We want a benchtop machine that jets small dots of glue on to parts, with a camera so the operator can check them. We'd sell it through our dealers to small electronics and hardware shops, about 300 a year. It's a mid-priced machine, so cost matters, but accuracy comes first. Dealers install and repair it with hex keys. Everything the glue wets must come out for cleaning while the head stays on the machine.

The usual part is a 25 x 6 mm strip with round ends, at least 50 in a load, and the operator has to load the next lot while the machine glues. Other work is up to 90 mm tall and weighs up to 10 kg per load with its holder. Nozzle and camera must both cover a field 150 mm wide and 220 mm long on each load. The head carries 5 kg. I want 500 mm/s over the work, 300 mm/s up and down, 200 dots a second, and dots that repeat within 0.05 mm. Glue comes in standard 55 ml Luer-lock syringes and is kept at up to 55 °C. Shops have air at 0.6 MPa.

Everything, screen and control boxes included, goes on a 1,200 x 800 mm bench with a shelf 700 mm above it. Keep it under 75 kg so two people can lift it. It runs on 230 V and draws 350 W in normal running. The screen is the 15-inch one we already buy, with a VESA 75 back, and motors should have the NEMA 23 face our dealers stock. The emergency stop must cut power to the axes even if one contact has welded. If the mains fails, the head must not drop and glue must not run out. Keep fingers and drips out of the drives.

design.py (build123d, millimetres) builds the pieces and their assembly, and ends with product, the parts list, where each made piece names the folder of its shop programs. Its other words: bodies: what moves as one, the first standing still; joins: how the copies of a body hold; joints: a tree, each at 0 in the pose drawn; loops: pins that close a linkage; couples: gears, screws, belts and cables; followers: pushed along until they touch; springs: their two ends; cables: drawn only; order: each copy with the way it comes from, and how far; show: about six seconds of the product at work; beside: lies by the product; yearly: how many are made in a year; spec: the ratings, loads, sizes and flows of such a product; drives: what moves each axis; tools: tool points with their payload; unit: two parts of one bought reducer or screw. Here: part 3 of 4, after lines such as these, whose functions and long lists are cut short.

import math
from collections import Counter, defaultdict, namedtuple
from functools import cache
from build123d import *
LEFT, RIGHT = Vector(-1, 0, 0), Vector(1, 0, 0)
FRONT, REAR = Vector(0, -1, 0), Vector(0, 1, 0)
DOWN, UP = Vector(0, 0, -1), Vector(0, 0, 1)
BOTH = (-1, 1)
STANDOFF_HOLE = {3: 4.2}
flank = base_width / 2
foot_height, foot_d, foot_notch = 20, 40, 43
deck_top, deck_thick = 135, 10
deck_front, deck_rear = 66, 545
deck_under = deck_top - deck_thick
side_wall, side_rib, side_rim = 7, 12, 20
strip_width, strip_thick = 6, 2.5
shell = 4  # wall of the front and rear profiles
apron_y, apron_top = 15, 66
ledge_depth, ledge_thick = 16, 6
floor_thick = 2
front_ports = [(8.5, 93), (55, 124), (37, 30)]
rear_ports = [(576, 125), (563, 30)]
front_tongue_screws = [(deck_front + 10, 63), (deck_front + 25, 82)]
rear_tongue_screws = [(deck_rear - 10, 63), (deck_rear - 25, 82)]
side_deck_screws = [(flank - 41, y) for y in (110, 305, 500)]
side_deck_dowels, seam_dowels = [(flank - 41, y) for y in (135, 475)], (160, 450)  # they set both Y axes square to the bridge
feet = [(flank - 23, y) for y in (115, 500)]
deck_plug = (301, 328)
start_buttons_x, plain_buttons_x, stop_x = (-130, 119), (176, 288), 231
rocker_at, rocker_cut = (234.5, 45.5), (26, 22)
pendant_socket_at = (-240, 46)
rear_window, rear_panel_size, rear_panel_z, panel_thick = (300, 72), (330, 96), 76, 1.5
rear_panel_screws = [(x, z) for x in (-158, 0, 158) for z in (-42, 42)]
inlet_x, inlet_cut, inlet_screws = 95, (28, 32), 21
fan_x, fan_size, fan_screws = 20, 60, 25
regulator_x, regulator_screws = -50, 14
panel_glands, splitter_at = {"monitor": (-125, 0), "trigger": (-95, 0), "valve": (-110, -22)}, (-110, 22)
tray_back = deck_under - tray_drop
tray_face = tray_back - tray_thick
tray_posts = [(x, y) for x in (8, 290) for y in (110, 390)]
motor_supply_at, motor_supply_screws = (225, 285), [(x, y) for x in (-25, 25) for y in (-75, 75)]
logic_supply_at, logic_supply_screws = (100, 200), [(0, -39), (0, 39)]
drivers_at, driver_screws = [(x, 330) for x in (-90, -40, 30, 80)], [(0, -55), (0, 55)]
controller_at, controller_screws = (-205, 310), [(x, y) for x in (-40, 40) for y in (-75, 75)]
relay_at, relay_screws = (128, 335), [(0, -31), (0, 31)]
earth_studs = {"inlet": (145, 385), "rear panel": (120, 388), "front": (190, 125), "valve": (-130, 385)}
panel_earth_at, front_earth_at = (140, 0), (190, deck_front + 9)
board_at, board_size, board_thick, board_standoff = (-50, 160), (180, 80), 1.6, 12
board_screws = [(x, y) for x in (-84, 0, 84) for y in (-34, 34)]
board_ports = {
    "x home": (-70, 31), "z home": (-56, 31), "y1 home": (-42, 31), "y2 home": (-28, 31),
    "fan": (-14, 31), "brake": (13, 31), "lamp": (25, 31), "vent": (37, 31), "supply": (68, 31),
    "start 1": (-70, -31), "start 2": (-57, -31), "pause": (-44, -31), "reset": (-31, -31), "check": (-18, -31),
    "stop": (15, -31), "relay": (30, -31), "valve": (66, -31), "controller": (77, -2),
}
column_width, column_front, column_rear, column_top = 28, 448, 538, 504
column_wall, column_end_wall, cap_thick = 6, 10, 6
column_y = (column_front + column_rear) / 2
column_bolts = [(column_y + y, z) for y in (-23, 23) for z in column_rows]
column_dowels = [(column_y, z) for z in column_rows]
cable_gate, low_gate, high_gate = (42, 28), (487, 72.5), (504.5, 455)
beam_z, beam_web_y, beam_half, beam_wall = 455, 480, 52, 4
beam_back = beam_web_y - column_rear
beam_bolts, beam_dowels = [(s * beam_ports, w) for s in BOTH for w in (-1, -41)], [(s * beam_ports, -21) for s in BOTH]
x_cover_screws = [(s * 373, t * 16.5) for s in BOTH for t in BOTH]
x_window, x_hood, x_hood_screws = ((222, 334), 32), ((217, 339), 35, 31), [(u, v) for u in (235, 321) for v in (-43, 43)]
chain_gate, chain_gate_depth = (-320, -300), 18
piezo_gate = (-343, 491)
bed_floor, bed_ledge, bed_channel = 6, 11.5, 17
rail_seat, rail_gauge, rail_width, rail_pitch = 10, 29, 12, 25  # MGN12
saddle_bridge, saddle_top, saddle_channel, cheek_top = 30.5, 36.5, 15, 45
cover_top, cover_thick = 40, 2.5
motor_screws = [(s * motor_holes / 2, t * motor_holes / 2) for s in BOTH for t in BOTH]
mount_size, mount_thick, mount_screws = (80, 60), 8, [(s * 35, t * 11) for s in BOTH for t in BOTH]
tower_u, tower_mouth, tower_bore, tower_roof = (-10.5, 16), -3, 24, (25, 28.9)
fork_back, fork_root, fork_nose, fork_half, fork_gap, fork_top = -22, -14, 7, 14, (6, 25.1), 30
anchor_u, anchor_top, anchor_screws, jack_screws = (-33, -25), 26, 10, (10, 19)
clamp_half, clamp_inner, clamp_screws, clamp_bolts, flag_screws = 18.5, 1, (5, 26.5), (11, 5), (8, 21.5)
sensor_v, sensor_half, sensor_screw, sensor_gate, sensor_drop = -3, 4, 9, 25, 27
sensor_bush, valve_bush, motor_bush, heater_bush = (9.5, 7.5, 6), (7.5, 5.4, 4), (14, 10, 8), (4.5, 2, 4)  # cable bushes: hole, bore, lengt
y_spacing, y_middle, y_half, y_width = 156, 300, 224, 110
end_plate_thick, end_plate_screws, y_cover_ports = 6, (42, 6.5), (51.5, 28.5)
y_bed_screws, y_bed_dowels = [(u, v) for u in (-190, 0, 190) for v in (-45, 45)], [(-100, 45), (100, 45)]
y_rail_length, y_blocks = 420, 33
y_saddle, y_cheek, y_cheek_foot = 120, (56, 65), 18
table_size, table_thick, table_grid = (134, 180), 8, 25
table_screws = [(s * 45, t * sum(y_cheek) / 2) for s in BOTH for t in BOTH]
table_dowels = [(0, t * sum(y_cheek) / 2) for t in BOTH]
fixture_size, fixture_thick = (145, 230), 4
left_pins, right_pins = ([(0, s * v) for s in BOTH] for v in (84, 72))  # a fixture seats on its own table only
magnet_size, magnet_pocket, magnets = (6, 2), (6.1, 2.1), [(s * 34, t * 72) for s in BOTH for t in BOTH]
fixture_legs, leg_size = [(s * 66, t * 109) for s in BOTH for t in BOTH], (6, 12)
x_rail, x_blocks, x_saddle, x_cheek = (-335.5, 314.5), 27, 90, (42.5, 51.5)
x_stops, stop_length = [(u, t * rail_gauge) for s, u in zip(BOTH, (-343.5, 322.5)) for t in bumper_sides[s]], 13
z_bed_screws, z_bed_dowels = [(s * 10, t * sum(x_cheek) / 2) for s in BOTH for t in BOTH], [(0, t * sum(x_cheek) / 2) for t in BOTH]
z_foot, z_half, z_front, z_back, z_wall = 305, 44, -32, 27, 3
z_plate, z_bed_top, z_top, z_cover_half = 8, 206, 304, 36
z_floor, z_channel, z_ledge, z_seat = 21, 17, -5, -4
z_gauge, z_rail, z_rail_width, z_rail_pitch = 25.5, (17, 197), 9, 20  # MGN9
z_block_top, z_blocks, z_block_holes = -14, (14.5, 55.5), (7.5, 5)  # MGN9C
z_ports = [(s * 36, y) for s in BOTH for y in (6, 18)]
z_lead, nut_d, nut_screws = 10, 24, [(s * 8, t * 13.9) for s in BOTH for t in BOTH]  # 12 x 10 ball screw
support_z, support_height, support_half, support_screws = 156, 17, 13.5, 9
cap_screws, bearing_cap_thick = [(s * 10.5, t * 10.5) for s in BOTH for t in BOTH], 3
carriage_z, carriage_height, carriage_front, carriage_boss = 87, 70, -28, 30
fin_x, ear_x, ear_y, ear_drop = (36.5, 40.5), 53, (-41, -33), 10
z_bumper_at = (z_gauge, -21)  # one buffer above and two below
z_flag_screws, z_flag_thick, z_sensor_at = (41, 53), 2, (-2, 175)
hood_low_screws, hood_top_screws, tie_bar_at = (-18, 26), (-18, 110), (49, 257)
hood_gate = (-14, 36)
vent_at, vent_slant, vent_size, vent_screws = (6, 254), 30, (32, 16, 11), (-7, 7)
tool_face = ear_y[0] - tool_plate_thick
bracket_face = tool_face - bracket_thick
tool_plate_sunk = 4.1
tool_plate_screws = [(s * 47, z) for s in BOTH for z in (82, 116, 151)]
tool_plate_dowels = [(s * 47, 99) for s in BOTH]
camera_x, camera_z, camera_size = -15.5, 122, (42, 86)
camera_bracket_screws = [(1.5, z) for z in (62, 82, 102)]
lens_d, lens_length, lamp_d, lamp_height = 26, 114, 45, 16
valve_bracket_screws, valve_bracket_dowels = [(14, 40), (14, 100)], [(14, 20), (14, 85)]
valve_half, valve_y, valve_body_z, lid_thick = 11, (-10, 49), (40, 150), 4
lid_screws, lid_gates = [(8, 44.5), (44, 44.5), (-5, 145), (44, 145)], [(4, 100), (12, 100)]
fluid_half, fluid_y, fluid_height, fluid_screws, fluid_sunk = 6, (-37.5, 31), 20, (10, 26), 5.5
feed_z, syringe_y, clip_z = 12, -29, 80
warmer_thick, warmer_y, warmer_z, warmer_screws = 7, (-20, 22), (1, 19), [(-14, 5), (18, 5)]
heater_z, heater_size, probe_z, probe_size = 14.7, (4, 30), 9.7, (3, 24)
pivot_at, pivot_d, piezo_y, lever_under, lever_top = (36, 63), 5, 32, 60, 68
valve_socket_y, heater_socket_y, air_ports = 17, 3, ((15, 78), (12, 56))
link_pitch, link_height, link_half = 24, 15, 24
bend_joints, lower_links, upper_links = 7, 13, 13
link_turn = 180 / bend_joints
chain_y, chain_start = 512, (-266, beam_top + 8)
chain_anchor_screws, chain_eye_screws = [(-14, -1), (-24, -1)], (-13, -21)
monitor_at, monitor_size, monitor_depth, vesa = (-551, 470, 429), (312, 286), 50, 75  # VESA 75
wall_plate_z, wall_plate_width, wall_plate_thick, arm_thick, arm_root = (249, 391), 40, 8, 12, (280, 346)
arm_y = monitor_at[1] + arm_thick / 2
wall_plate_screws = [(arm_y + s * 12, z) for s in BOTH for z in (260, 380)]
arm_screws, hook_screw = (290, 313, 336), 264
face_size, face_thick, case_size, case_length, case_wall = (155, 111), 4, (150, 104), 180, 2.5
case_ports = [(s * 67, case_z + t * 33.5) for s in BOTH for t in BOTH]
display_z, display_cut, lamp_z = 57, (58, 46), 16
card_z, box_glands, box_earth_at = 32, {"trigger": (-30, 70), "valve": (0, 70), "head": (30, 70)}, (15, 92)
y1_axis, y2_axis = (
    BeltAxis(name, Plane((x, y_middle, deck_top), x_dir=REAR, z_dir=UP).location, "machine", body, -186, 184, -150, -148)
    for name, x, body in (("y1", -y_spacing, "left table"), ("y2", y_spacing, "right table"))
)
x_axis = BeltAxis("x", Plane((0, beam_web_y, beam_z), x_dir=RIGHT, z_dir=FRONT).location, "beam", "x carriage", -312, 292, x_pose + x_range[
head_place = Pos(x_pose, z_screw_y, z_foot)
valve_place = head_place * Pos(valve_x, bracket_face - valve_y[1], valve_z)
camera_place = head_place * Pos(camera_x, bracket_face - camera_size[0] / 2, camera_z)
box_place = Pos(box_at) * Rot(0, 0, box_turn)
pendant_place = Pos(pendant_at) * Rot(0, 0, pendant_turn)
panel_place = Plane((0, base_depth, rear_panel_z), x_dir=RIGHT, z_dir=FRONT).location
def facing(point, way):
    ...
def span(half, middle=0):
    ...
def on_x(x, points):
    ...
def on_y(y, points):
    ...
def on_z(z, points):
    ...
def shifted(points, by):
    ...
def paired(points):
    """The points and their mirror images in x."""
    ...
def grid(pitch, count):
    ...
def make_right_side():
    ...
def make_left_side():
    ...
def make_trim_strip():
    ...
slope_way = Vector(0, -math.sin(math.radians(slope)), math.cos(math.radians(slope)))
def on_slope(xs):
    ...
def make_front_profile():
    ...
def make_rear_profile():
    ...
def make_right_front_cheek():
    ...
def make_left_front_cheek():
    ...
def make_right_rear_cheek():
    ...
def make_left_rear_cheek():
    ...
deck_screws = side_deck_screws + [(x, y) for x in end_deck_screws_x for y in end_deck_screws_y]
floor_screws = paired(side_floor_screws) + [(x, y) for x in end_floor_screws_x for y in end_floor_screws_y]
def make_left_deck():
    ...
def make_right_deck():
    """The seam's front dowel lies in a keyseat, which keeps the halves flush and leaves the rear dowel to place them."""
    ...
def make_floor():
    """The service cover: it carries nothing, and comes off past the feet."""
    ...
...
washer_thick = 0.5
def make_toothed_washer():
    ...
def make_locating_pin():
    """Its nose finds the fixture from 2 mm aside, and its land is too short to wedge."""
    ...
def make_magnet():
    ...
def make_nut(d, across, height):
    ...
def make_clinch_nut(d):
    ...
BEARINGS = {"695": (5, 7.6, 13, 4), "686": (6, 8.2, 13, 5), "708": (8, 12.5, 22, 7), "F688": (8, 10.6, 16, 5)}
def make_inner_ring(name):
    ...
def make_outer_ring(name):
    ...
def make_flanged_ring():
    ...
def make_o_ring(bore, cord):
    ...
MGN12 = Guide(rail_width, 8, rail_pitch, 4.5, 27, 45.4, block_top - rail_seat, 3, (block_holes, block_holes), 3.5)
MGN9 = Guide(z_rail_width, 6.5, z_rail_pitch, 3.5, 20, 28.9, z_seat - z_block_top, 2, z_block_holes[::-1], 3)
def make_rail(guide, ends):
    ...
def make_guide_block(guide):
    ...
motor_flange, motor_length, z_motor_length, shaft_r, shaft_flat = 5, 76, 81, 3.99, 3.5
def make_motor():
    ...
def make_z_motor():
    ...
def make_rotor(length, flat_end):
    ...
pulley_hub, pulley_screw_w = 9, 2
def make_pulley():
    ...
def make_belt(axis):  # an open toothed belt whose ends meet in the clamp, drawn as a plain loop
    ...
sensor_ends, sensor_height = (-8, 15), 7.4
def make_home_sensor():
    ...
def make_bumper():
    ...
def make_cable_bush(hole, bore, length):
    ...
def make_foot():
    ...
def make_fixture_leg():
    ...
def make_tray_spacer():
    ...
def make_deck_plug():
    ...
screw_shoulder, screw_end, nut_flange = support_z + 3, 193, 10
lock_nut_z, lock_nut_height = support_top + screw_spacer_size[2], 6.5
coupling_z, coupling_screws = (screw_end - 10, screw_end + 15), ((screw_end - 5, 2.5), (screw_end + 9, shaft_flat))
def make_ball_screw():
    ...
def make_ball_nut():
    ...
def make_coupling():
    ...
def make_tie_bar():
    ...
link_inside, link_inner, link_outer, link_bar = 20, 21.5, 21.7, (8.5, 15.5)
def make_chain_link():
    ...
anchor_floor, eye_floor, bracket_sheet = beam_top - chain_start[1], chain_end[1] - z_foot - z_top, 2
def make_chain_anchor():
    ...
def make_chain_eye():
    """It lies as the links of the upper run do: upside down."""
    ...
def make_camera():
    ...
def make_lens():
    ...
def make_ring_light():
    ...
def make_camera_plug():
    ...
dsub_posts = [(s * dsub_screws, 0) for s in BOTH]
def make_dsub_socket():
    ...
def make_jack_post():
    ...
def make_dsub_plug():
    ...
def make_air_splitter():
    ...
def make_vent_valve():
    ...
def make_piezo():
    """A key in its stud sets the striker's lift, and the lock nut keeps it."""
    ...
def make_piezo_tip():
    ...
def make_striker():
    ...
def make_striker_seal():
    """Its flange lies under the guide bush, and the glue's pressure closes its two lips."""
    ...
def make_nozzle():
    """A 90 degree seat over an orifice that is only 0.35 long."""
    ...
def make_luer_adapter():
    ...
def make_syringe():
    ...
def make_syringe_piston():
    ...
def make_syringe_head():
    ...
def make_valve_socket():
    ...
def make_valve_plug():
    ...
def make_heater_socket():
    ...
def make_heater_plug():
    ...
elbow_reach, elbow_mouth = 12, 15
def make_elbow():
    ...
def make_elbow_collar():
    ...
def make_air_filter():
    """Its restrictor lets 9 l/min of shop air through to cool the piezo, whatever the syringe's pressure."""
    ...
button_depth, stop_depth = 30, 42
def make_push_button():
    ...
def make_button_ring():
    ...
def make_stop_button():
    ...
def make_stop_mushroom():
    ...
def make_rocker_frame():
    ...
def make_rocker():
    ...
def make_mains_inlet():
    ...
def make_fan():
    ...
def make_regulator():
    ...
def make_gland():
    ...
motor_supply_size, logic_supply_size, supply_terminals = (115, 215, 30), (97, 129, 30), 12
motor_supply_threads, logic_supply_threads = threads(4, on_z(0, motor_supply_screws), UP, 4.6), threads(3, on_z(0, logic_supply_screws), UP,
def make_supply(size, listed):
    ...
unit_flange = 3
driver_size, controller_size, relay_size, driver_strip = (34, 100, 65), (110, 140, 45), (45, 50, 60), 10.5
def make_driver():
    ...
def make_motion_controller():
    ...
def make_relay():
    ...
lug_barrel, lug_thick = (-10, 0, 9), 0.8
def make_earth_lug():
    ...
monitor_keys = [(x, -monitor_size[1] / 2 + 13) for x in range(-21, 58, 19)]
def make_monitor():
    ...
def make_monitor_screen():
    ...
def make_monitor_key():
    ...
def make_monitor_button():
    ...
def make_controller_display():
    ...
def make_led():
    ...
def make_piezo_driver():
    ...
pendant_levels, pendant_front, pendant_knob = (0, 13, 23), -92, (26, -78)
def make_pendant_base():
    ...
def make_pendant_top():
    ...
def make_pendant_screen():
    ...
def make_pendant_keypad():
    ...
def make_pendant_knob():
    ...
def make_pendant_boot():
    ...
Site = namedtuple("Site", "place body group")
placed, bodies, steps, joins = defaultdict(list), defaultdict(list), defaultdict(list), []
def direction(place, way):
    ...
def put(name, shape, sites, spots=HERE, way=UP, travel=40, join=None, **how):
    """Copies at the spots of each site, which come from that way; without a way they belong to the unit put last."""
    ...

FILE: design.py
def seats(points, into):
    return [facing(point, -into) for point in points]


def screws(name, sites, points, into, travel=None, **how):
    kind, size = name.split()[-3].capitalize(), name.split()[-1]
    d, length = (int(n) for n in size[1:].split("x"))
    return put(name, make_screw(kind, d, length), sites, seats(points, into), -into, travel or length + 2, **how)


def rail_fixings(name, sites, points, into, blocks, slid):
    """The blocks are pushed along their rails, first to one side and then to the other, to lay the holes bare."""
    copies, middle = [], sum(Vector(point).dot(slid[0]) for point in points) / len(points)
    for n, place in enumerate(sites):
        for side, by in zip(BOTH, slid[1:]):
            half = [point for point in points if (Vector(point).dot(slid[0]) > middle + 1) == (side > 0)]
            aside = {f"{blocks}-{4 * n + k}": [c * by for c in direction(place.place, slid[0])] for k in range(1, 5)}
            copies += screws(name, [place], half, into, **({"aside": aside} if by else {}))
    return copies


def dowels(name, sites, points, into, *pieces):
    """Dowels of m6, driven into reamed H7 holes; the points are where their outer ends lie."""
    d, length = (int(n) for n in name.split()[-1].split("x"))
    return put(name, make_dowel(d, length), sites, [facing(point, into) for point in points], -into, length + 2, ("press", *pieces))


def flipped(screwing, name, sites, points, into, *pieces):
    """The same fasteners on the left and on the right."""
    return screwing(name, sites, [(-x, y, z) for x, y, z in points], Vector(-into.X, into.Y, into.Z), *pieces) + screwing(name, sites, points, into, *pieces)


def bring(groups, sites, way, travel):
    """Groups that were built aside go in at the sites."""
    for group, site in zip(groups, sites):
        steps["groups"].append({"group": group.group, "steps": steps[group.group]})
        steps[site.group].append({"put": ["@" + group.group], "from": direction(site.place, way), "travel": travel})
    return []


def site(place=Location(), body="frame", group="machine"):
    return [Site(place, body, group)]


def moved(sites, place):
    return [s._replace(place=s.place * place) for s in sites]


def along(axes, u=None, body="frame", group=None):
    """Sites on belt axes, at one of their named places; the body "carried" is what each axis carries."""
    return [
        Site(a.place * Pos(getattr(a, u) if u else 0, 0, 0), {"frame": "frame", "carried": a.carries}.get(body, f"{a.name} {body}"), f"{a.name} {group}" if group else a.group)
        for a in axes
    ]


def at(*points):
    return [Pos(point) for point in points]


def hung(z, *points):
    return [Pos(point) * HUNG for point in on_z(z, points)]


TURNED = Rot(0, 0, 180)
FLIPPED = Rot(180, 0, 0)
HUNG = Rot(0, 180, 0)
y_axes, belt_axes = [y1_axis, y2_axis], [y1_axis, y2_axis, x_axis]
machine, tail, decks, chassis, panel = site(), site(group="tail"), site(group="deck"), site(group="chassis"), site(panel_place, group="rear panel")
y_beds, beam, beds = along(y_axes), along([x_axis]), along(belt_axes)
tables, x_carriage, carriages = along(y_axes, "saddle", "carried"), along([x_axis], "saddle", "carried"), along(belt_axes, "saddle", "carried")
clamps, fixtures = along(belt_axes, "saddle", "carried", "clamp"), along(y_axes, "saddle", "carried", "fixture")
motors, rotors = along(belt_axes, "motor", group="drive"), along(belt_axes, "motor", "rotor", "drive")
forks, rollers = along(belt_axes, "idler", group="idler"), along(belt_axes, "idler", "idler", "idler")
bridge = site(x_axis.place)
head, z_unit, z_screw, z_slide = site(head_place, "x carriage"), site(head_place, "x carriage", "z unit"), site(head_place, "z screw"), site(head_place, "z carriage")
camera, valve = site(head_place, "z carriage", "camera"), site(valve_place, "z carriage", "valve")
optics, valve_on_head, valve_holder = site(camera_place, "z carriage"), site(valve_place, "z carriage"), site(head_place, "z carriage", "valve")
monitor_mount = site(Pos(column_outside, 0, 0), group="monitor arm")
valve_box, box_lid, pendant = site(box_place, group="valve controller"), site(box_place, group="controller back"), site(pendant_place)
rocker_place, pendant_socket_place = (Plane((x, apron_y, z), x_dir=RIGHT, z_dir=FRONT).location for x, z in (rocker_at, pendant_socket_at))
z_sensor_place = Plane((-z_half, *z_sensor_at), x_dir=UP, z_dir=LEFT).location
z_motor_place = Pos(0, 0, motor_deck) * FLIPPED
elbow_places = [Plane((valve_half, *port), x_dir=way, z_dir=RIGHT).location for port, way in zip(air_ports, (REAR, DOWN))]
elbow_places[1] *= TURNED
filter_at = (valve_half + elbow_reach, air_ports[0][0], air_ports[0][1] + elbow_mouth + 3)
pendant_boot_place = Plane((0, pendant_front, pendant_levels[1]), x_dir=RIGHT, z_dir=FRONT).location
panel_earth_place = Pos(*panel_earth_at, 0)
front_earth_place = Pos(*front_earth_at, deck_under - ledge_thick) * FLIPPED
box_earth_place = Plane((box_earth_at[0], face_thick + case_length, box_earth_at[1]), x_dir=RIGHT, z_dir=FRONT).location
board_place = Pos(*board_at, tray_back - board_standoff) * HUNG
table_top = cheek_top + table_thick
rail_head, roller_under = rail_seat + MGN12.height - MGN12.sunk, fork_gap[0] + 0.5
idler_bearings = (fork_gap[0] + idler_collar_size[2], roller_under + roller_length - roller_seat[1])
z_guides = [Plane((s * z_gauge, z_seat, 0), x_dir=UP, z_dir=FRONT).location for s in BOTH]
buttons = on_slope(start_buttons_x + plain_buttons_x)

chain_turns = [0] * lower_links + [link_turn] * bend_joints + [0] * (upper_links - 1)
chain_places = [Pos(chain_start[0], chain_y, chain_start[1])]
for turn in chain_turns:
    chain_places[-1] *= Rot(0, -turn, 0)
    chain_places.append(chain_places[-1] * Pos(link_pitch, 0, 0))
resting_links = lower_links - 2  # they never leave the beam
links = [Site(place, "frame" if k < resting_links else f"link {k + 1}", "machine") for k, place in enumerate(chain_places[:-1])]

if __name__ == "__main__":
    assembly = Compound(children=[
        # The frame of the base
        *put("Front profile", make_front_profile(), machine),  # Front profile
        *put("Left front cheek", make_left_front_cheek(), machine, at((-flank, 0, 0)), LEFT),  # Left front cheek
        *put("Right front cheek", make_right_front_cheek(), machine, at((flank, 0, 0)), RIGHT),  # Right front cheek
        *put("Rear profile", make_rear_profile(), tail),  # Rear profile
        *put("Left rear cheek", make_left_rear_cheek(), tail, at((-flank, 0, 0)), LEFT),  # Left rear cheek
        *put("Right rear cheek", make_right_rear_cheek(), tail, at((flank, 0, 0)), RIGHT),  # Right rear cheek
        *flipped(screws, "Countersunk screw M5x20", machine, on_x(flank, front_ports), LEFT),  # Countersunk screw M5x20
        *flipped(screws, "Countersunk screw M5x20", tail, on_x(flank, rear_ports), LEFT),  # Countersunk screw M5x20
        *put("Left side", make_left_side(), machine, at((-flank, 0, 0)), LEFT, 60),  # Left side
        *put("Right side", make_right_side(), machine, at((flank, 0, 0)), RIGHT, 60),  # Right side
        *bring(tail, machine, REAR, 60),  # Rear profile
        *flipped(screws, "Countersunk screw M5x16", machine, on_x(flank, front_tongue_screws + rear_tongue_screws), LEFT),  # Countersunk screw M5x16
        *put("Trim strip", make_trim_strip(), machine, at(*paired([(flank - side_wall - strip_width / 2, deck_front, deck_top - strip_thick)])), join=("glue", "Left side", "Right side")),  # Trim strip
        # Controls
        *put("Push button", make_push_button(), machine, seats(buttons, -slope_way), slope_way),  # Push button
        *put("Start ring", make_button_ring(), machine, seats(buttons[:2], -slope_way), None),  # Start ring
        *put("Button ring", make_button_ring(), machine, seats(buttons[2:], -slope_way), None),  # Button ring
        *put("Button nut", make_nut(19, 22, 3), machine, [s * Pos(0, 0, -shell - 3) for s in seats(buttons, -slope_way)], -slope_way, button_depth),  # Button nut
        *put("Stop button", make_stop_button(), machine, seats(on_slope([stop_x]), -slope_way), slope_way, 50),  # Stop button
        *put("Stop mushroom", make_stop_mushroom(), machine, seats(on_slope([stop_x]), -slope_way), None),  # Stop mushroom
        *put("Stop nut", make_nut(22, 25, 3), machine, [s * Pos(0, 0, -shell - 3) for s in seats(on_slope([stop_x]), -slope_way)], -slope_way, stop_depth),  # Stop nut
        *put("Power switch", make_rocker_frame(), machine, [rocker_place], FRONT, join=("snap", "Front profile")),  # Power switch
        *put("Power rocker", make_rocker(), machine, [rocker_place], None),  # Power rocker
        *put("Pendant socket", make_dsub_socket(), machine, [pendant_socket_place], FRONT),  # Pendant socket
        *put("Jack post", make_jack_post(), moved(machine, pendant_socket_place), at(*on_z(1, dsub_posts))),  # Jack post
        # The deck. Its halves are dowelled to each other and to the sides, and so are the columns
        *put("Left deck", make_left_deck(), decks, at((-y_spacing, y_middle, deck_top))),  # Left deck
        *dowels("Dowel 5x16", decks, [(8, y, deck_top - deck_thick / 2) for y in seam_dowels], LEFT, "Left deck"),  # Dowel 5x16
        *put("Right deck", make_right_deck(), decks, at((y_spacing, y_middle, deck_top)), RIGHT),  # Right deck
        *dowels("Dowel 5x12", machine, on_z(deck_under + 5.5, paired(side_deck_dowels)), DOWN, "Left side", "Right side"),  # Dowel 5x12
        *bring(decks, machine, UP, 40),  # Left deck
        *put("Serrated screw", make_serrated_screw(), machine, hung(deck_under - side_wall, *paired(side_deck_screws)) + hung(deck_under - ledge_thick, *paired(deck_screws[len(side_deck_screws):])), DOWN, 14),  # Serrated screw
        *put("Toothed washer", make_toothed_washer(), machine, [front_earth_place], DOWN, 15),  # Toothed washer
        *put("Earth lug", make_earth_lug(), moved(machine, front_earth_place), at((0, 0, washer_thick)), travel=15),  # Earth lug
        *screws("Button screw M4x6", moved(machine, front_earth_place), [(0, 0, washer_thick + lug_thick)], DOWN),  # Button screw M4x6
        *put("Deck plug", make_deck_plug(), machine, at((*deck_plug, deck_top)), join=("press", "Right deck")),  # Deck plug
        # The beds and guides of the three belt axes
        *put("Y bed", make_y_bed(), y_beds),  # Y bed
        *dowels("Dowel 5x16", y_beds, on_z(rail_seat + 0.5, y_bed_dowels), DOWN, "Y bed"),  # Dowel 5x16
        *screws("Cap screw M4x12", y_beds, on_z(bed_floor, y_bed_screws), DOWN),  # Cap screw M4x12
        *put("Beam", make_beam(), beam),  # Beam
        *put("Y rail", make_rail(MGN12, span(y_rail_length / 2)), y_beds, at(*((0, s * rail_gauge, rail_seat) for s in BOTH))),  # Y rail
        *put("Y block", make_guide_block(MGN12), tables, at(*on_z(rail_seat, grid((2 * y_blocks, 2 * rail_gauge), (2, 2)))), None),  # Y block
        *put("X rail", make_rail(MGN12, x_rail), beam, at(*((0, s * rail_gauge, rail_seat) for s in BOTH))),  # X rail
        *put("X block", make_guide_block(MGN12), x_carriage, at(*on_z(rail_seat, grid((2 * x_blocks, 2 * rail_gauge), (2, 2)))), None),  # X block
        *rail_fixings("Cap screw M3x8", y_beds, on_z(rail_head, rail_screws(span(y_rail_length / 2))), DOWN, "Y block", (RIGHT, 250, 0)),  # Cap screw M3x8
        *rail_fixings("Cap screw M3x8", beam, on_z(rail_head, rail_screws(x_rail)), DOWN, "X block", (RIGHT, 400, 0)),  # Cap screw M3x8
        *put("Stop block", make_stop_block(), beam, at(*on_z(rail_seat, x_stops))),  # Stop block
        *screws("Cap screw M3x20", beam, on_z(rail_seat + 15, x_stops), DOWN),  # Cap screw M3x20
        *put("Belt axis sensor", make_home_sensor(), along(belt_axes, "home"), at((0, sensor_v, bed_floor))),  # Belt axis sensor
        *screws("Countersunk screw M3x12", along(belt_axes, "home"), [(sensor_screw, sensor_v, bed_floor + sensor_height)], DOWN),  # Countersunk screw M3x12
        *put("Sensor cable bush", make_cable_bush(*sensor_bush), along(belt_axes, "home"), at((sensor_gate, sensor_v, bed_floor)), join=("press", "Y bed", "Beam")),  # Sensor cable bush
        *put("Valve cable bush", make_cable_bush(*valve_bush), beam, [facing((piezo_gate[0], -beam_half, beam_web_y - piezo_gate[1]), FRONT)], FRONT, join=("press", "Beam")),  # Valve cable bush
        # Their motors
        *put("Motor", make_motor(), motors, at((0, 0, -mount_thick))),  # Motor
        *put("Motor shaft", make_rotor(38, 24), rotors, at((0, 0, -mount_thick)), None),  # Motor shaft
        *put("Pulley", make_pulley(), rotors),  # Pulley
        *screws("Set screw M4x5", rotors, [(0, shaft_flat + 5, pulley_screw_w)], FRONT),  # Set screw M4x5
        *screws("Set screw M4x5", rotors, [(shaft_r + 5, 0, pulley_screw_w)], LEFT),  # Set screw M4x5
        *put("Motor mount", make_motor_mount(), motors),  # Motor mount
        *screws("Cap screw M4x12", motors, on_z(-mount_thick - motor_flange, motor_screws), UP),  # Cap screw M4x12
        *put("Pulley bearing outer ring", make_flanged_ring(), motors, at((0, 0, tower_roof[0])), join=("press", "Motor mount")),  # Pulley bearing outer ring
        *put("Pulley bearing inner ring", make_inner_ring("F688"), rotors, at((0, 0, tower_roof[0])), None, join=("glue", "Motor shaft")),  # Pulley bearing inner ring
        *bring(motors, beds, DOWN, 100),  # Motor
        *screws("Cap screw M4x14", along(belt_axes, "motor"), on_z(-mount_thick, mount_screws), UP, 120),  # Cap screw M4x14
        # Their idlers
        *put("Idler roller", make_idler_roller(), rollers, at((0, 0, roller_under))),  # Idler roller
        *put("Idler bearing outer ring", make_outer_ring("695"), rollers, at((0, 0, idler_bearings[0])), DOWN, join=("press", "Idler roller")),  # Idler bearing outer ring
        *put("Idler bearing inner ring", make_inner_ring("695"), forks, at((0, 0, idler_bearings[0])), None),  # Idler bearing inner ring
        *put("Idler spacer", make_idler_spacer(), forks, at((0, 0, roller_under + roller_seat[1]))),  # Idler spacer

        *put("Idler bearing outer ring", make_outer_ring("695"), rollers, at((0, 0, idler_bearings[1])), join=("press", "Idler roller")),  # Idler bearing outer ring
        *put("Idler bearing inner ring", make_inner_ring("695"), forks, at((0, 0, idler_bearings[1])), None),  # Idler bearing inner ring
        *put("Idler collar", make_idler_collar(), forks, at((0, 0, fork_gap[0])), DOWN),  # Idler collar
        *put("Idler collar", make_idler_collar(), forks, at((0, 0, idler_bearings[1] + BEARINGS["695"][3]))),  # Idler collar
        *put("Idler fork", make_idler_fork(), forks, way=LEFT),  # Idler fork
        *dowels("Dowel 5x30", forks, [(0, 0, fork_top)], DOWN, "Idler fork"),  # Dowel 5x30
        *bring(forks, beds, UP, 40),  # Idler fork
        *put("Jack anchor", make_jack_anchor(), along(belt_axes, "idler")),  # Jack anchor
        *screws("Cap screw M3x25", along(belt_axes, "idler"), [(sum(anchor_u) / 2, s * anchor_screws, anchor_top) for s in BOTH], DOWN),  # Cap screw M3x25
        *screws("Cap screw M4x18", along(belt_axes, "idler"), [(anchor_u[0], 0, w) for w in jack_screws], RIGHT),  # Cap screw M4x18
        # Their belts and saddles
        *put("Belt clamp", make_belt_clamp(), clamps),  # Belt clamp
        *put("Home flag", make_home_flag(), clamps, way=FRONT),  # Home flag
        *screws("Button screw M3x5", clamps, on_y(clamp_inner - 1, flag_holes), REAR),  # Button screw M3x5
        *put("Y belt", make_belt(y1_axis), y_beds, in_place="threaded"),  # Y belt
        *put("X belt", make_belt(x_axis), beam, in_place="threaded"),  # X belt
        *bring(clamps, beds, UP, 40),  # Belt clamp
        *put("Clamp plate", make_clamp_plate(), carriages),  # Clamp plate
        *screws("Countersunk screw M3x12", carriages, on_y(belt_outer + 4, clamp_holes), FRONT),  # Countersunk screw M3x12
        *put("Y saddle", make_y_saddle(), tables),  # Y saddle
        *put("X saddle", make_x_saddle(), x_carriage),  # X saddle
        *screws("Cap screw M3x8", tables, on_z(block_seat, block_screws(y_blocks)), DOWN),  # Cap screw M3x8
        *screws("Cap screw M3x8", x_carriage, on_z(block_seat, block_screws(x_blocks)), DOWN),  # Cap screw M3x8
        *screws("Countersunk screw M3x12", carriages, on_z(saddle_top, clamp_hangers), DOWN),  # Countersunk screw M3x12
        *put("Bumper", make_bumper(), tables, seats(bumper_seats(y_saddle, -1), RIGHT), LEFT, 7),  # Bumper
        *put("Bumper", make_bumper(), tables, seats(bumper_seats(y_saddle, 1), LEFT), RIGHT, 7),  # Bumper
        *put("Bumper", make_bumper(), x_carriage, seats(bumper_seats(x_saddle, -1), RIGHT), LEFT, 7),  # Bumper
        *put("Bumper", make_bumper(), x_carriage, seats(bumper_seats(x_saddle, 1), LEFT), RIGHT, 7),  # Bumper
        # Y covers and tables
        *put("End plate", make_end_plate(), y_beds + moved(y_beds, TURNED), at((y_half, 0, 0))),  # End plate
        *flipped(screws, "Countersunk screw M4x14", y_beds, on_x(y_half + end_plate_thick, end_plate_holes), LEFT),  # Countersunk screw M4x14
        *put("Y cover", make_y_cover(), y_beds),  # Y cover
        *flipped(screws, "Button screw M3x14", y_beds, on_x(y_half + end_plate_thick, y_cover_holes), LEFT),  # Button screw M3x14
        *put("Table", make_table(), tables, at((0, 0, cheek_top))),  # Table
        *dowels("Dowel 4x12", tables, on_z(cheek_top + 6.5, table_dowels), DOWN, "Table"),  # Dowel 4x12
        *screws("Countersunk screw M4x16", tables, on_z(table_top, table_screws), DOWN),  # Countersunk screw M4x16
        *put("Locating pin", make_locating_pin(), tables[:1], at(*on_z(table_top, left_pins)), travel=10, join=("press", "Table")),  # Locating pin
        *put("Locating pin", make_locating_pin(), tables[1:], at(*on_z(table_top, right_pins)), travel=10, join=("press", "Table")),  # Locating pin
        *put("Magnet", make_magnet(), tables, at(*on_z(table_top - magnet_pocket[1], magnets)), travel=10, join=("glue", "Table")),  # Magnet
        *put("Left fixture", make_left_fixture(), fixtures[:1], at((0, 0, table_top))),  # Left fixture
        *put("Right fixture", make_right_fixture(), fixtures[1:], at((0, 0, table_top))),  # Right fixture
        *put("Magnet", make_magnet(), fixtures, hung(table_top + magnet_pocket[1], *magnets), DOWN, 10, ("glue", "Left fixture", "Right fixture")),  # Magnet
        *put("Fixture leg", make_fixture_leg(), fixtures, at(*on_z(table_top, fixture_legs)), DOWN, 10),  # Fixture leg
        *screws("Black button screw M3x10", fixtures, on_z(table_top + fixture_thick, fixture_legs), DOWN),  # Black button screw M3x10
        *bring(fixtures, tables, UP, 30),  # Left fixture
        # The bridge, from left to right: each part goes on to its dowels, and is screwed before the next comes
        *dowels("Dowel 5x16", machine, on_x(-flank - column_wall, column_dowels), RIGHT, "Left side"),  # Dowel 5x16
        *put("Left column", make_left_column(), machine, at((-flank, 0, 0)), LEFT),  # Left column
        *screws("Cap screw M6x16", machine, on_x(-flank - column_wall, column_bolts), RIGHT),  # Cap screw M6x16
        *flipped(dowels, "Dowel 5x16", beam, on_x(flank + column_wall, beam_dowels), LEFT, "Beam"),  # Dowel 5x16
        *bring(beam, machine, RIGHT, 40),  # Beam
        *screws("Cap screw M6x16", machine, on_x(-flank - column_wall, beam_end(beam_bolts)), RIGHT),  # Cap screw M6x16
        *dowels("Dowel 5x16", machine, on_x(flank + column_wall, column_dowels), LEFT, "Right side"),  # Dowel 5x16
        *put("Right column", make_right_column(), machine, at((flank, 0, 0)), RIGHT),  # Right column
        *screws("Cap screw M6x16", machine, on_x(flank + column_wall, column_bolts + beam_end(beam_bolts)), LEFT),  # Cap screw M6x16
        *put("Column cap", make_column_cap(), machine, at(*paired([(flank + column_width / 2, column_y, column_top)]))),  # Column cap
        *screws("Countersunk screw M4x16", machine, on_z(column_top + cap_thick, paired(shifted(cap_holes, (flank, 0)))), DOWN),  # Countersunk screw M4x16
        *put("Motor hood", make_motor_hood(), bridge, [Pos(0, 0, beam_back) * FLIPPED], DOWN),  # Motor hood
        *screws("Button screw M3x6", bridge, on_z(beam_back - 1, x_hood_screws), UP),  # Button screw M3x6
        *put("Cover seat", make_cover_seat(), bridge + moved(bridge, TURNED), at((x_cover_screws[-1][0] - 2, 0, 0))),  # Cover seat
        *put("X cover", make_x_cover(), bridge),  # X cover
        *screws("Black button screw M3x14", bridge, on_z(cover_top, x_cover_screws), DOWN),  # Black button screw M3x14
        *put("Chain anchor", make_chain_anchor(), machine, chain_places[:1]),  # Chain anchor
        *screws("Button screw M3x6", moved(machine, chain_places[0]), on_z(anchor_floor + bracket_sheet, chain_anchor_screws), DOWN),  # Button screw M3x6
        *put("Z bed", make_z_bed(), z_unit),  # Z bed
        *put("Z rail", make_rail(MGN9, z_rail), z_unit, z_guides, FRONT),  # Z rail
        *put("Z block", make_guide_block(MGN9), site(head_place, "z carriage", "z unit"), [g * Pos(carriage_z + z, 0, 0) for g in z_guides for z in z_blocks], None),  # Z block
        *rail_fixings("Cap screw M3x8", z_unit, on_y(z_seat - MGN9.height + MGN9.sunk, z_rail_screws), REAR, "Z block", (UP, 30, -60)),  # Cap screw M3x8
        *put("Bearing block", make_bearing_block(), z_unit, at((0, 0, support_z)), FRONT),  # Bearing block
        *screws("Countersunk screw M4x12", z_unit, on_y(z_back, support_holes), FRONT),  # Countersunk screw M4x12
        *put("Z sensor", make_home_sensor(), z_unit, [z_sensor_place], LEFT),  # Z sensor
        *screws("Countersunk screw M3x12", moved(z_unit, z_sensor_place), [(sensor_screw, 0, sensor_height)], DOWN),  # Countersunk screw M3x12
        *bring(z_unit, machine, FRONT, 40),  # Z bed
        *dowels("Dowel 4x12", head, on_y(z_floor - 0.5, shifted(z_bed_dowels, saddle_level)), REAR, "Z bed"),  # Dowel 4x12
        *screws("Countersunk screw M4x14", head, on_y(z_floor, shifted(z_bed_screws, saddle_level)), REAR),  # Countersunk screw M4x14
        *put("Z carriage", make_z_carriage(), z_slide, at((0, 0, carriage_z)), FRONT, 60),  # Z carriage
        *screws("Cap screw M3x8", z_slide, on_y(z_block_seat, shifted(z_block_screws, (0, carriage_z))), REAR),  # Cap screw M3x8
        *put("Bumper", make_bumper(), z_slide, seats(on_z(carriage_z, paired([z_bumper_at])), UP), DOWN, 10),  # Bumper
        *put("Bumper", make_bumper(), z_slide, at((*z_bumper_at, carriage_z + carriage_height)), UP, 10),  # Bumper
        *put("Z flag", make_z_flag(), z_slide, at((-ear_x, 0, carriage_z)), LEFT, 10),  # Z flag
        *screws("Button screw M3x6", z_slide, [(-ear_x - z_flag_thick, sum(ear_y) / 2, carriage_z + z) for z in z_flag_screws], RIGHT),  # Button screw M3x6
        *put("Thrust bearing outer ring", make_outer_ring("708"), head, at((0, 0, screw_shoulder))),  # Thrust bearing outer ring
        *put("Thrust bearing inner ring", make_inner_ring("708"), z_screw, at((0, 0, screw_shoulder)), None),  # Thrust bearing inner ring
        *put("Thrust bearing outer ring", make_outer_ring("708"), head, at((0, 0, screw_shoulder + 7))),  # Thrust bearing outer ring
        *put("Thrust bearing inner ring", make_inner_ring("708"), z_screw, at((0, 0, screw_shoulder + 7)), None),  # Thrust bearing inner ring
        *put("Bearing cap", make_bearing_cap(), head, at((0, 0, support_top))),  # Bearing cap
        *screws("Cap screw M3x8", head, on_z(support_top + bearing_cap_thick, cap_screws), DOWN),  # Cap screw M3x8
        *put("Ball screw", make_ball_screw(), z_screw, path=[[0, 0, -110], [0, -100, 0]]),  # Ball screw
        *put("Ball nut", make_ball_nut(), z_slide, at((0, 0, carriage_z)), None),  # Ball nut
        *screws("Cap screw M4x12", z_slide, on_z(carriage_z - nut_flange + 4.5, nut_screws), UP, 100),  # Cap screw M4x12
        *put("Screw spacer", make_screw_spacer(), z_screw, at((0, 0, support_top))),  # Screw spacer
        *put("Screw lock nut", make_nut(8, 13, lock_nut_height), z_screw, at((0, 0, lock_nut_z))),  # Screw lock nut
        *put("Foot plate", make_foot_plate(), site(head_place, "x carriage", "foot")),  # Foot plate
        *put("Tail bearing outer ring", make_outer_ring("686"), site(head_place, "x carriage", "foot"), at((0, 0, z_plate - 5)), join=("press", "Foot plate")),  # Tail bearing outer ring
        *put("Tail bearing inner ring", make_inner_ring("686"), site(head_place, "z screw", "foot"), at((0, 0, z_plate - 5)), None, join=("press", "Ball screw")),  # Tail bearing inner ring
        *bring(site(group="foot"), machine, DOWN, 20),  # Foot plate
        *screws("Countersunk screw M4x16", head, on_z(0, z_ports), UP),  # Countersunk screw M4x16
        *put("Coupling", make_coupling(), z_screw),  # Coupling
        *put("Motor plate", make_motor_plate(), head, at((0, 0, z_bed_top))),  # Motor plate
        *screws("Cap screw M4x16", head, on_z(motor_deck, z_ports), DOWN),  # Cap screw M4x16
        *put("Z motor", make_z_motor(), head, [z_motor_place]),  # Z motor
        *put("Z motor shaft", make_rotor(19, 19), z_screw, [z_motor_place], None),  # Z motor shaft
        *screws("Cap screw M4x12", head, on_z(motor_deck + motor_flange, motor_screws), DOWN),  # Cap screw M4x12
        *screws("Set screw M4x6", z_screw, [(0, -flat - 6, z) for z, flat in coupling_screws], REAR),  # Set screw M4x6
        *put("Hood back", make_hood_back(), head, way=RIGHT, travel=90),  # Hood back
        *put("Top plate", make_top_plate(), head, at((0, 0, z_top - z_plate))),  # Top plate
        *put("Motor cable bush", make_cable_bush(*motor_bush), head, at((*hood_gate, z_top)), join=("press", "Top plate")),  # Motor cable bush
        *screws("Button screw M3x6", head, hood_back_holes, FRONT),  # Button screw M3x6
        *put("Hood side", make_hood_side(), head, at((-z_half, 0, 0)), LEFT),  # Hood side
        *put("Tie bar", make_tie_bar(), head, [facing((0, *tie_bar_at), RIGHT)], RIGHT, 90),  # Tie bar
        *put("Hood side", make_hood_side(), head, at((z_inner, 0, 0)), RIGHT),  # Hood side
        *flipped(screws, "Button screw M3x8", head, on_x(z_half, hood_screws), LEFT),  # Button screw M3x8
        *flipped(screws, "Black button screw M3x10", head, on_x(z_half, [tie_bar_at]), LEFT),  # Black button screw M3x10
        *put("Z cover", make_z_cover(), head, way=FRONT),  # Z cover
        *screws("Button screw M3x8", head, on_y(z_front, z_cover_holes), REAR),  # Button screw M3x8
        *put("Vent valve", make_vent_valve(), head, [vent_place], FRONT),  # Vent valve
        *screws("Black button screw M3x14", moved(head, vent_place), [(x, 0, vent_size[2]) for x in vent_screws], DOWN),  # Black button screw M3x14
        *dowels("Dowel 4x12", z_slide, on_y(ear_y[0] - 4.5, tool_plate_dowels), REAR, "Z carriage"),  # Dowel 4x12
        *put("Tool plate", make_tool_plate(), z_slide, way=FRONT),  # Tool plate
        *screws("Cap screw M4x12", z_slide, on_y(tool_face + tool_plate_sunk, tool_plate_screws), REAR),  # Cap screw M4x12
        *dowels("Dowel 4x12", z_slide, on_y(tool_face - 4.5, valve_bracket_dowels), REAR, "Tool plate"),  # Dowel 4x12
        *dowels("Dowel 5x12", z_slide, on_y(tool_face - 4, camera_dowels), REAR, "Tool plate"),  # Dowel 5x12
        # The drag chain. Its cables are tied to both end brackets; the ties are left out
        *put("Chain eye", make_chain_eye(), site(body="x carriage"), chain_places[-1:]),  # Chain eye
        *screws("Button screw M3x8", head, on_z(z_top + bracket_sheet, eye_holes), DOWN),  # Button screw M3x8
        *put("Chain link", make_chain_link(), links, in_place="opened"),  # Chain link
        *put("Camera bracket", make_camera_bracket(), camera),  # Camera bracket
        *put("Camera", make_camera(), site(camera_place, "z carriage", "camera"), way=FRONT),  # Camera
        *screws("Countersunk screw M3x14", camera, on_y(tool_face, camera_holes), FRONT),  # Countersunk screw M3x14
        *bring(camera, machine, FRONT, 30),  # Camera
        *screws("Cap screw M4x16", z_slide, on_y(bracket_face, camera_bracket_screws), REAR),  # Cap screw M4x16
        *put("Lens", make_lens(), optics, way=DOWN, travel=10),  # Lens
        *put("Ring light", make_ring_light(), optics, at((0, 0, -lens_length - 4)), DOWN, 20),  # Ring light
        *screws("Set screw M4x8", optics, [(0, -lens_d / 2 - 8, lamp_height / 2 - lens_length - 4)], REAR),  # Set screw M4x8
        *put("Camera plug", make_camera_plug(), optics, at((0, 0, camera_size[1])), travel=10, join=("press", "Camera")),  # Camera plug
        # The jet valve. Everything that glue wets comes out below, once the fluid block's two screws are undone
        *put("Valve housing", make_valve_housing(), valve),  # Valve housing
        *put("Piezo stack", make_piezo(), valve, at((0, piezo_y, 0)), path=[[0, 0, -15.5], [-30, 0, 0]]),  # Piezo stack
        *put("Piezo tip", make_piezo_tip(), site(valve_place, "piezo tip", "valve"), at((0, piezo_y, 0)), None),  # Piezo tip
        *put("Piezo lock nut", make_nut(6, 10, 3), valve, at((0, piezo_y, valve_body_z[1]))),  # Piezo lock nut
        *put("Valve socket", make_valve_socket(), valve, at((0, valve_socket_y, valve_body_z[1]))),  # Valve socket
        *put("Heater socket", make_heater_socket(), valve, at((0, heater_socket_y, valve_body_z[1]))),  # Heater socket
        *put("Pivot pin", make_dowel(pivot_d, 2 * valve_half), valve, [facing((-valve_half, *pivot_at), RIGHT)], LEFT, join=("press", "Valve housing")),  # Pivot pin
        *put("Lever spacer", make_lever_spacer(), valve, [facing((room_half, *pivot_at), LEFT)], LEFT),  # Lever spacer
        *put("Lever", make_lever(), site(valve_place, "lever", "valve"), way=LEFT),  # Lever
        *put("Lever spacer", make_lever_spacer(), valve, [facing((-room_half, *pivot_at), RIGHT)], LEFT),  # Lever spacer
        *put("Valve lid", make_valve_lid(), valve, way=LEFT),  # Valve lid
        *screws("Countersunk screw M3x10", valve, on_x(-valve_half, lid_screws), RIGHT),  # Countersunk screw M3x10
        *put("Heater cable bush", make_cable_bush(*heater_bush), valve, seats(on_x(-valve_half, lid_gates), RIGHT), LEFT, 10, ("press", "Valve lid")),  # Heater cable bush
        *put("Striker", make_striker(), site(valve_place, "striker", "valve"), way=DOWN),  # Striker
        *put("Return spring", make_return_spring(), valve, at((0, 0, bush_z[1])), DOWN, 70),  # Return spring
        *put("Guide bush", make_guide_bush(), valve, way=DOWN, travel=60),  # Guide bush
        *put("Striker seal", make_striker_seal(), valve, at((0, 0, bush_z[0])), DOWN),  # Striker seal
        *put("Insulator", make_insulator(), valve, way=DOWN),  # Insulator
        *put("Fluid block", make_fluid_block(), valve, way=DOWN),  # Fluid block
        *screws("Cap screw M3x25", valve, [(0, y, fluid_sunk) for y in fluid_screws], UP),  # Cap screw M3x25
        *put("Plug seal", make_o_ring(4, 1), valve, seats([(0, fluid_y[0] + seal_depth / 2, feed_z)], REAR), FRONT),  # Plug seal
        *put("Feed plug", make_screw("Button", 4, 5), valve, seats([(0, fluid_y[0], feed_z)], REAR), FRONT, 7),  # Feed plug
        *put("Heater block", make_heater_block(), valve, way=LEFT),  # Heater block
        *screws("Countersunk screw M3x12", valve, on_x(warmer_face, warmer_screws), RIGHT),  # Countersunk screw M3x12
        *put("Heater", make_dowel(*heater_size), valve, [facing((warmer_middle, warmer_y[1], heater_z), FRONT)], REAR, join=("glue", "Heater block")),  # Heater
        *put("Heat probe", make_dowel(*probe_size), valve, [facing((warmer_middle, warmer_y[1], probe_z), FRONT)], REAR, join=("glue", "Heater block")),  # Heat probe
        *put("Nozzle holder", make_nozzle_holder(), site(valve_place, "z carriage", "nozzle")),  # Nozzle holder
        *put("Nozzle", make_nozzle(), site(valve_place, "z carriage", "nozzle"), join=("press", "Nozzle holder")),  # Nozzle
        *put("Nozzle seal", make_o_ring(6, 1), site(valve_place, "z carriage", "nozzle"), at((0, 0, seal_depth / 2))),  # Nozzle seal
        *bring(site(group="nozzle"), valve, DOWN, 15),  # Nozzle holder
        *put("Luer seal", make_o_ring(5, 1), valve, at((0, syringe_y, fluid_height - seal_depth / 2)), travel=10),  # Luer seal
        *put("Luer adapter", make_luer_adapter(), valve, at((0, syringe_y, 0)), travel=10),  # Luer adapter
        *put("Air elbow", make_elbow(), valve, elbow_places, RIGHT, 10),  # Air elbow
        *put("Elbow collar", make_elbow_collar(), valve, elbow_places, None),  # Elbow collar
        *dowels("Dowel 4x12", valve_holder, on_y(bracket_face + 6, valve_pins), FRONT, "Valve housing"),  # Dowel 4x12
        *put("Valve bracket", make_valve_bracket(), valve_holder, way=REAR),  # Valve bracket
        *screws("Cap screw M4x12", valve_holder, on_y(tool_face - 4.4, valve_holes), FRONT),  # Cap screw M4x12
        *bring(valve, machine, FRONT, 30),  # Valve housing
        *screws("Cap screw M4x16", z_slide, on_y(bracket_face, valve_bracket_screws), REAR),  # Cap screw M4x16
        *put("Air filter", make_air_filter(), valve_on_head, at(filter_at), travel=15, join=("press", "Air elbow")),  # Air filter
        *put("Heater plug", make_heater_plug(), valve_on_head, at((0, heater_socket_y, valve_body_z[1])), travel=10),  # Heater plug
        *put("Valve plug", make_valve_plug(), valve_on_head, at((0, valve_socket_y, valve_body_z[1])), travel=10, join=("press", "Valve socket")),  # Valve plug
        *put("Syringe clip", make_syringe_clip(), valve_on_head, at((0, syringe_y, clip_z)), FRONT),  # Syringe clip
        *screws("Button screw M4x8", valve_on_head, [(0, valve_y[0] - clip_floor, clip_z)], REAR),  # Button screw M4x8
        *put("Syringe", make_syringe(), valve_on_head, at((0, syringe_y, 0)), travel=60),  # Syringe
        *put("Syringe piston", make_syringe_piston(), valve_on_head, at((0, syringe_y, 0)), None),  # Syringe piston
        *put("Syringe head", make_syringe_head(), valve_on_head, at((0, syringe_y, 0)), None),  # Syringe head
        # The electrics
        *put("Tray", make_tray(), chassis, at((0, 0, tray_back))),  # Tray
        *put("Clinch nut M4", make_clinch_nut(4), chassis, at(*on_z(tray_back, tray_nuts)), join=("press", "Tray")),  # Clinch nut M4
        *put("Standoff M3x12", sleeve(STANDOFF_HOLE[3], 3, board_standoff), chassis, hung(tray_back, *shifted(board_screws, board_at)), join=("press", "Tray")),  # Standoff M3x12
        *put("Earth stud", make_dowel(4, 12), chassis, hung(tray_back, *earth_studs.values()), join=("press", "Tray")),  # Earth stud
        *put("Earth lug", make_earth_lug(), chassis, hung(tray_face, *earth_studs.values()), DOWN),  # Earth lug
        *put("Earth nut", make_nut(4, 7, 3.2), chassis, hung(tray_face - lug_thick, *earth_studs.values()), DOWN),  # Earth nut
        *put("Sensor cable bush", make_cable_bush(*sensor_bush), chassis, hung(tray_face, *tray_gates), DOWN, join=("press", "Tray")),  # Sensor cable bush
        *put("Motor supply", make_supply(motor_supply_size, motor_supply_threads), chassis, hung(tray_face, motor_supply_at), DOWN),  # Motor supply
        *put("Logic supply", make_supply(logic_supply_size, logic_supply_threads), chassis, hung(tray_face, logic_supply_at), DOWN),  # Logic supply
        *screws("Button screw M4x5", chassis, on_z(tray_back, shifted(motor_supply_screws, motor_supply_at)), DOWN),  # Button screw M4x5
        *screws("Button screw M3x5", chassis, on_z(tray_back, shifted(logic_supply_screws, logic_supply_at)), DOWN),  # Button screw M3x5
        *put("Motor driver", make_driver(), chassis, hung(tray_face, *drivers_at), DOWN),  # Motor driver
        *put("Motion controller", make_motion_controller(), chassis, hung(tray_face, controller_at), DOWN),  # Motion controller
        *put("Stop relay", make_relay(), chassis, hung(tray_face, relay_at), DOWN),  # Stop relay
        *screws("Cap screw M4x8", chassis, on_z(tray_face - unit_flange, tray_nuts), UP),  # Cap screw M4x8
        *put("Interface board", make_interface_board(), chassis, [board_place], DOWN),  # Interface board
        *screws("Button screw M3x6", moved(chassis, board_place), on_z(board_thick, board_screws), DOWN),  # Button screw M3x6
        *put("Tray spacer", make_tray_spacer(), machine, at(*on_z(deck_under, paired(tray_posts))), DOWN, 15),  # Tray spacer
        *bring(chassis, machine, DOWN, 110),  # Tray
        *screws("Button screw M4x6", machine, on_z(tray_face, paired(tray_posts)), UP),  # Button screw M4x6
        # The rear panel
        *put("Rear panel", make_rear_panel(), panel),  # Rear panel
        *put("Clinch nut M3", make_clinch_nut(3), panel, at(*on_z(0, inlet_holes)), join=("press", "Rear panel")),  # Clinch nut M3
        *put("Earth stud", make_dowel(4, 12), panel, [panel_earth_place * Pos(0, 0, -panel_thick)], DOWN, join=("press", "Rear panel")),  # Earth stud
        *put("Earth lug", make_earth_lug(), panel, [panel_earth_place]),  # Earth lug
        *put("Earth nut", make_nut(4, 7, 3.2), panel, [panel_earth_place * Pos(0, 0, lug_thick)]),  # Earth nut
        *put("Mains inlet", make_mains_inlet(), panel, at((inlet_x, 0, 0)), DOWN, 55),  # Mains inlet
        *screws("Button screw M3x8", panel, on_z(-panel_thick - 3, inlet_holes), UP),  # Button screw M3x8
        *put("Fan", make_fan(), panel, at((fan_x, 0, 0))),  # Fan
        *put("Air regulator", make_regulator(), panel, at((regulator_x, 0, 0))),  # Air regulator
        *screws("Button screw M4x8", panel, on_z(-panel_thick, fan_holes + regulator_holes), UP),  # Button screw M4x8
        *put("Gland", make_gland(), panel, seats(on_z(-panel_thick, panel_glands.values()), UP), DOWN),  # Gland
        *put("Gland nut", make_nut(12, 18, 6), panel, at(*on_z(0, panel_glands.values()))),  # Gland nut
        *put("Air splitter", make_air_splitter(), panel, at((*splitter_at, 0))),  # Air splitter
        *put("Gland nut", make_nut(12, 18, 6), panel, hung(-panel_thick, splitter_at), DOWN),  # Gland nut
        *bring(panel, machine, REAR, 60),  # Rear panel
        *screws("Button screw M3x6", site(panel_place), on_z(-panel_thick, rear_panel_screws), UP),  # Button screw M3x6
        # The feet; the floor goes on when all is wired
        *put("Foot washer", sleeve(24, 8.4, floor_thick), machine, at(*on_z(foot_height, paired(feet))), DOWN, 15),  # Foot washer
        *put("Foot", make_foot(), machine, at(*on_z(0, paired(feet))), DOWN, 15),  # Foot
        *put("Floor", make_floor(), machine, at((0, 0, foot_height)), DOWN),  # Floor
        *screws("Button screw M4x8", machine, on_z(foot_height, floor_screws), UP),  # Button screw M4x8
        # The monitor
        *put("Wall plate", make_wall_plate(), monitor_mount),  # Wall plate
        *put("Monitor arm", make_monitor_arm(), monitor_mount, way=LEFT),  # Monitor arm
        *screws("Countersunk screw M5x20", monitor_mount, [(0, arm_y, z) for z in arm_screws], LEFT),  # Countersunk screw M5x20
        *put("Cable hook", make_cable_hook(), monitor_mount, at((-wall_plate_thick, arm_y, hook_screw)), LEFT),  # Cable hook
        *screws("Button screw M4x8", monitor_mount, [(-wall_plate_thick - 1.5, arm_y, hook_screw)], RIGHT),  # Button screw M4x8
        *bring(monitor_mount, machine, LEFT, 20),  # Wall plate
        *screws("Cap screw M4x10", machine, on_x(column_outside - wall_plate_thick + 4.4, wall_plate_screws), RIGHT),  # Cap screw M4x10
        *put("Monitor", make_monitor(), machine, at(monitor_at), FRONT),  # Monitor
        *put("Monitor screen", make_monitor_screen(), machine, at(monitor_at), None),  # Monitor screen
        *put("Monitor key", make_monitor_key(), site(Pos(monitor_at)), at(*on_y(0, monitor_keys)), None),  # Monitor key
        *put("Monitor button", make_monitor_button(), machine, at(monitor_at), None),  # Monitor button
        *screws("Cap screw M4x20", site(Pos(column_outside, 0, 0)), on_y(monitor_at[1] + arm_thick, vesa_holes), FRONT),  # Cap screw M4x20

        # The valve controller and the pendant
        *put("Controller face", make_controller_face(), valve_box),  # Controller face
        *put("Controller display", make_controller_display(), valve_box, at((0, 0, display_z)), REAR, join=("glue", "Controller face")),  # Controller display
        *put("Controller lamp", make_led(), valve_box, [facing((0, face_thick + 1, lamp_z), FRONT)], REAR, join=("glue", "Controller face")),  # Controller lamp
        *put("Controller case", make_controller_case(), valve_box, at((0, face_thick, 0)), REAR),  # Controller case
        *screws("Countersunk screw M3x12", valve_box, on_y(0, case_ports), REAR),  # Countersunk screw M3x12
        *put("Piezo driver", make_piezo_driver(), valve_box, at((0, face_thick, 0)), REAR, case_length),  # Piezo driver
        *put("Controller back", make_controller_back(), box_lid, at((0, face_thick + case_length, 0)), REAR),  # Controller back
        *put("Toothed washer", make_toothed_washer(), box_lid, [box_earth_place], FRONT, 15),  # Toothed washer
        *put("Earth lug", make_earth_lug(), moved(box_lid, box_earth_place), at((0, 0, washer_thick)), travel=15),  # Earth lug
        *screws("Button screw M4x5", moved(box_lid, box_earth_place), [(0, 0, washer_thick + lug_thick)], DOWN),  # Button screw M4x5
        *bring(box_lid, valve_box, REAR, 40),  # Controller back
        *screws("Countersunk screw M3x12", valve_box, on_y(2 * face_thick + case_length, case_ports), FRONT),  # Countersunk screw M3x12
        *put("Gland", make_gland(), valve_box, seats(on_y(2 * face_thick + case_length, box_glands.values()), FRONT), REAR),  # Gland
        *put("Controller foot", turned((0, -3), (4.2, -3), (5, 0), (0, 0)), valve_box, at(*on_z(3, shifted(grid((120, 150), (2, 2)), (0, face_thick + case_length / 2)))), DOWN, join=("glue", "Controller case")),  # Controller foot
        *bring(valve_box, machine, UP, 20),  # Controller face
        *put("Pendant", make_pendant_base(), pendant, join=("rests", "Controller case")),  # Pendant
        *put("Pendant top", make_pendant_top(), pendant, way=None),  # Pendant top
        *put("Pendant screen", make_pendant_screen(), pendant, way=None),  # Pendant screen
        *put("Pendant keypad", make_pendant_keypad(), pendant, way=None),  # Pendant keypad
        *put("Pendant knob", make_pendant_knob(), pendant, at((*pendant_knob, pendant_levels[2])), None),  # Pendant knob
        *put("Pendant boot", make_pendant_boot(), pendant, [pendant_boot_place], None),  # Pendant boot
        *put("Pendant plug", make_dsub_plug(), moved(machine, pendant_socket_place), at((0, 0, 6))),  # Pendant plug
    ])


# Cables and air lines


def route(body, radius, *corners):
    """Points and directions along straight runs whose corners are rounded."""
    points = [Vector(corner) for corner in corners]
    ways = [(b - a).normalized() for a, b in zip(points, points[1:])]
    through = [(points[0], ways[0])]
    for point, before, after in zip(points[1:], ways, ways[1:]):
        leg = radius * math.tan(math.radians(before.get_angle(after)) / 2)
        through += [(point - before * leg, before), (point + after * leg, after)]
    return [passing(body, point, way) for point, way in through + [(points[-1], ways[-1])]]


def passing(body, point, way):
    return [body, [round(c, 2) for c in point], [round(c, 3) for c in Vector(way).normalized()]]


def lead(d, finish, *corners, body="frame", then=()):
    return {"d": d, "finish": finish, "through": route(body, 3.3 * d, *corners) + [point for stretch in then for point in stretch]}


def two_cores(cable, apart, second="black rubber"):
    """The cable and its return, side by side."""
    core = lambda s: [passing(body, Vector(point) + Vector(apart) * (s / 2), way) for body, point, way in cable["through"]]
    return {**cable, "through": core(-1)}, {**cable, "finish": second, "through": core(1)}


def spot(place, *point):
    return tuple((place * Pos(point)).position)


def port(name, z=None):
    """A socket on the interface board, or the point under it at that height."""
    x, y, mouth = spot(board_place, *board_ports[name], board_thick + 9)
    return x, y, z or mouth


def up_to(name, z):
    return port(name, z), port(name)


def terminal(supply_at, size, x, out=0):
    return supply_at[0] + x, supply_at[1] - size[1] / 2 - supply_terminals - out, tray_face - 16


def driver_end(k, end, x=0, out=0):
    return drivers_at[k][0] + x, drivers_at[k][1] + end * (driver_size[1] / 2 + out), tray_face - driver_size[2] - 5


def controller_end(end, x, out=0):
    return controller_at[0] + x, controller_at[1] + end * (controller_size[1] / 2 + out), tray_face - 20


def relay_end(end, x, z, out=0):
    return relay_at[0] + x, relay_at[1] + end * (relay_size[1] / 2 + out), z


def up_the_column(lane):
    """Through the two gates of the left column into the beam; lane: the distance from the gates' middle."""
    x = -flank - column_width + column_wall + 5
    return [(x + 60, low_gate[0] + lane, low_gate[1]), (x, low_gate[0] + lane, low_gate[1]), (x, high_gate[0] + lane, high_gate[1])]


def board_to_column(name, z):
    return [*reversed(up_to(name, z)), (-295 + lanes[name] / 2, 330, z), (-275 + lanes[name], low_gate[0] + lanes[name], low_gate[1]), *up_the_column(lanes[name])[1:]]


chain_riser, chain_lane = chain_gate[0] + 8, -7.75


def to_the_chain(lane):
    y = chain_y + chain_lane + lane
    return [(chain_riser, y, high_gate[1]), (chain_riser, y, chain_start[1]), (chain_start[0], y, chain_start[1])]


def in_the_chain(lane):
    return [passing(link.body, spot(link.place, sum(link_bar) / 2, chain_lane + lane, 0), direction(link.place, RIGHT)) for link in links]


def from_the_eye(lane, radius, *corners):
    y = chain_y + chain_lane + lane
    return route("x carriage", radius, (chain_end[0] - link_bar[0], y, chain_end[1]), (corners[0], y, chain_end[1]), *corners[1:])


def round_the_head(lane, *end):
    """The free loop from the chain to the tools. Nothing holds it between the two, so its far half rides with Z; at the lowest Z it still has over 60 of slack."""
    aside = lane / 5
    loop = from_the_eye(lane, 28, -372 + aside, (-378 + aside, 420, 630 - aside), (-326 + aside, 358, 607 - aside), *end)
    return loop[:3] + [["z carriage", point, way] for body, point, way in loop[3:]]


def button_back(x, depth):
    back = Vector(on_slope([x])[0]) - slope_way * depth
    return back, back - slope_way * 14


def from_button(x, depth, name, z):
    return lead(3, GREY, *button_back(x, depth), (x, 84, z), (port(name)[0], 84, z), *up_to(name, z))


def from_relay(d, name, z):
    return lead(d, GREY, relay_end(-1, 7, z), relay_end(-1, 7, z, 105), *up_to(name, z))


def from_sensor(axis, *corners):
    start, gate = (spot(axis.place, axis.home + u, sensor_v, bed_floor + sensor_height / 2) for u in (sensor_ends[1], sensor_drop))
    return lead(3, BLACK, start, gate, *corners)


def from_stud(name, z):
    x, y = earth_studs[name][0] - lug_barrel[0], earth_studs[name][1]
    return (x, y, tray_face - lug_barrel[2]), (x, y, z)


def to_lug(place, *outs):
    return [spot(place, lug_barrel[0], 0, lug_barrel[2] + out) for out in outs]


def on_gland(name, y):
    return panel_glands[name][0], y, rear_panel_z + panel_glands[name][1]


def out_at(name, y, out):
    """Through a gland of the rear panel, and down to the bench."""
    return on_gland(name, y), on_gland(name, gland_y + out), (-220, gland_y + out, 3)
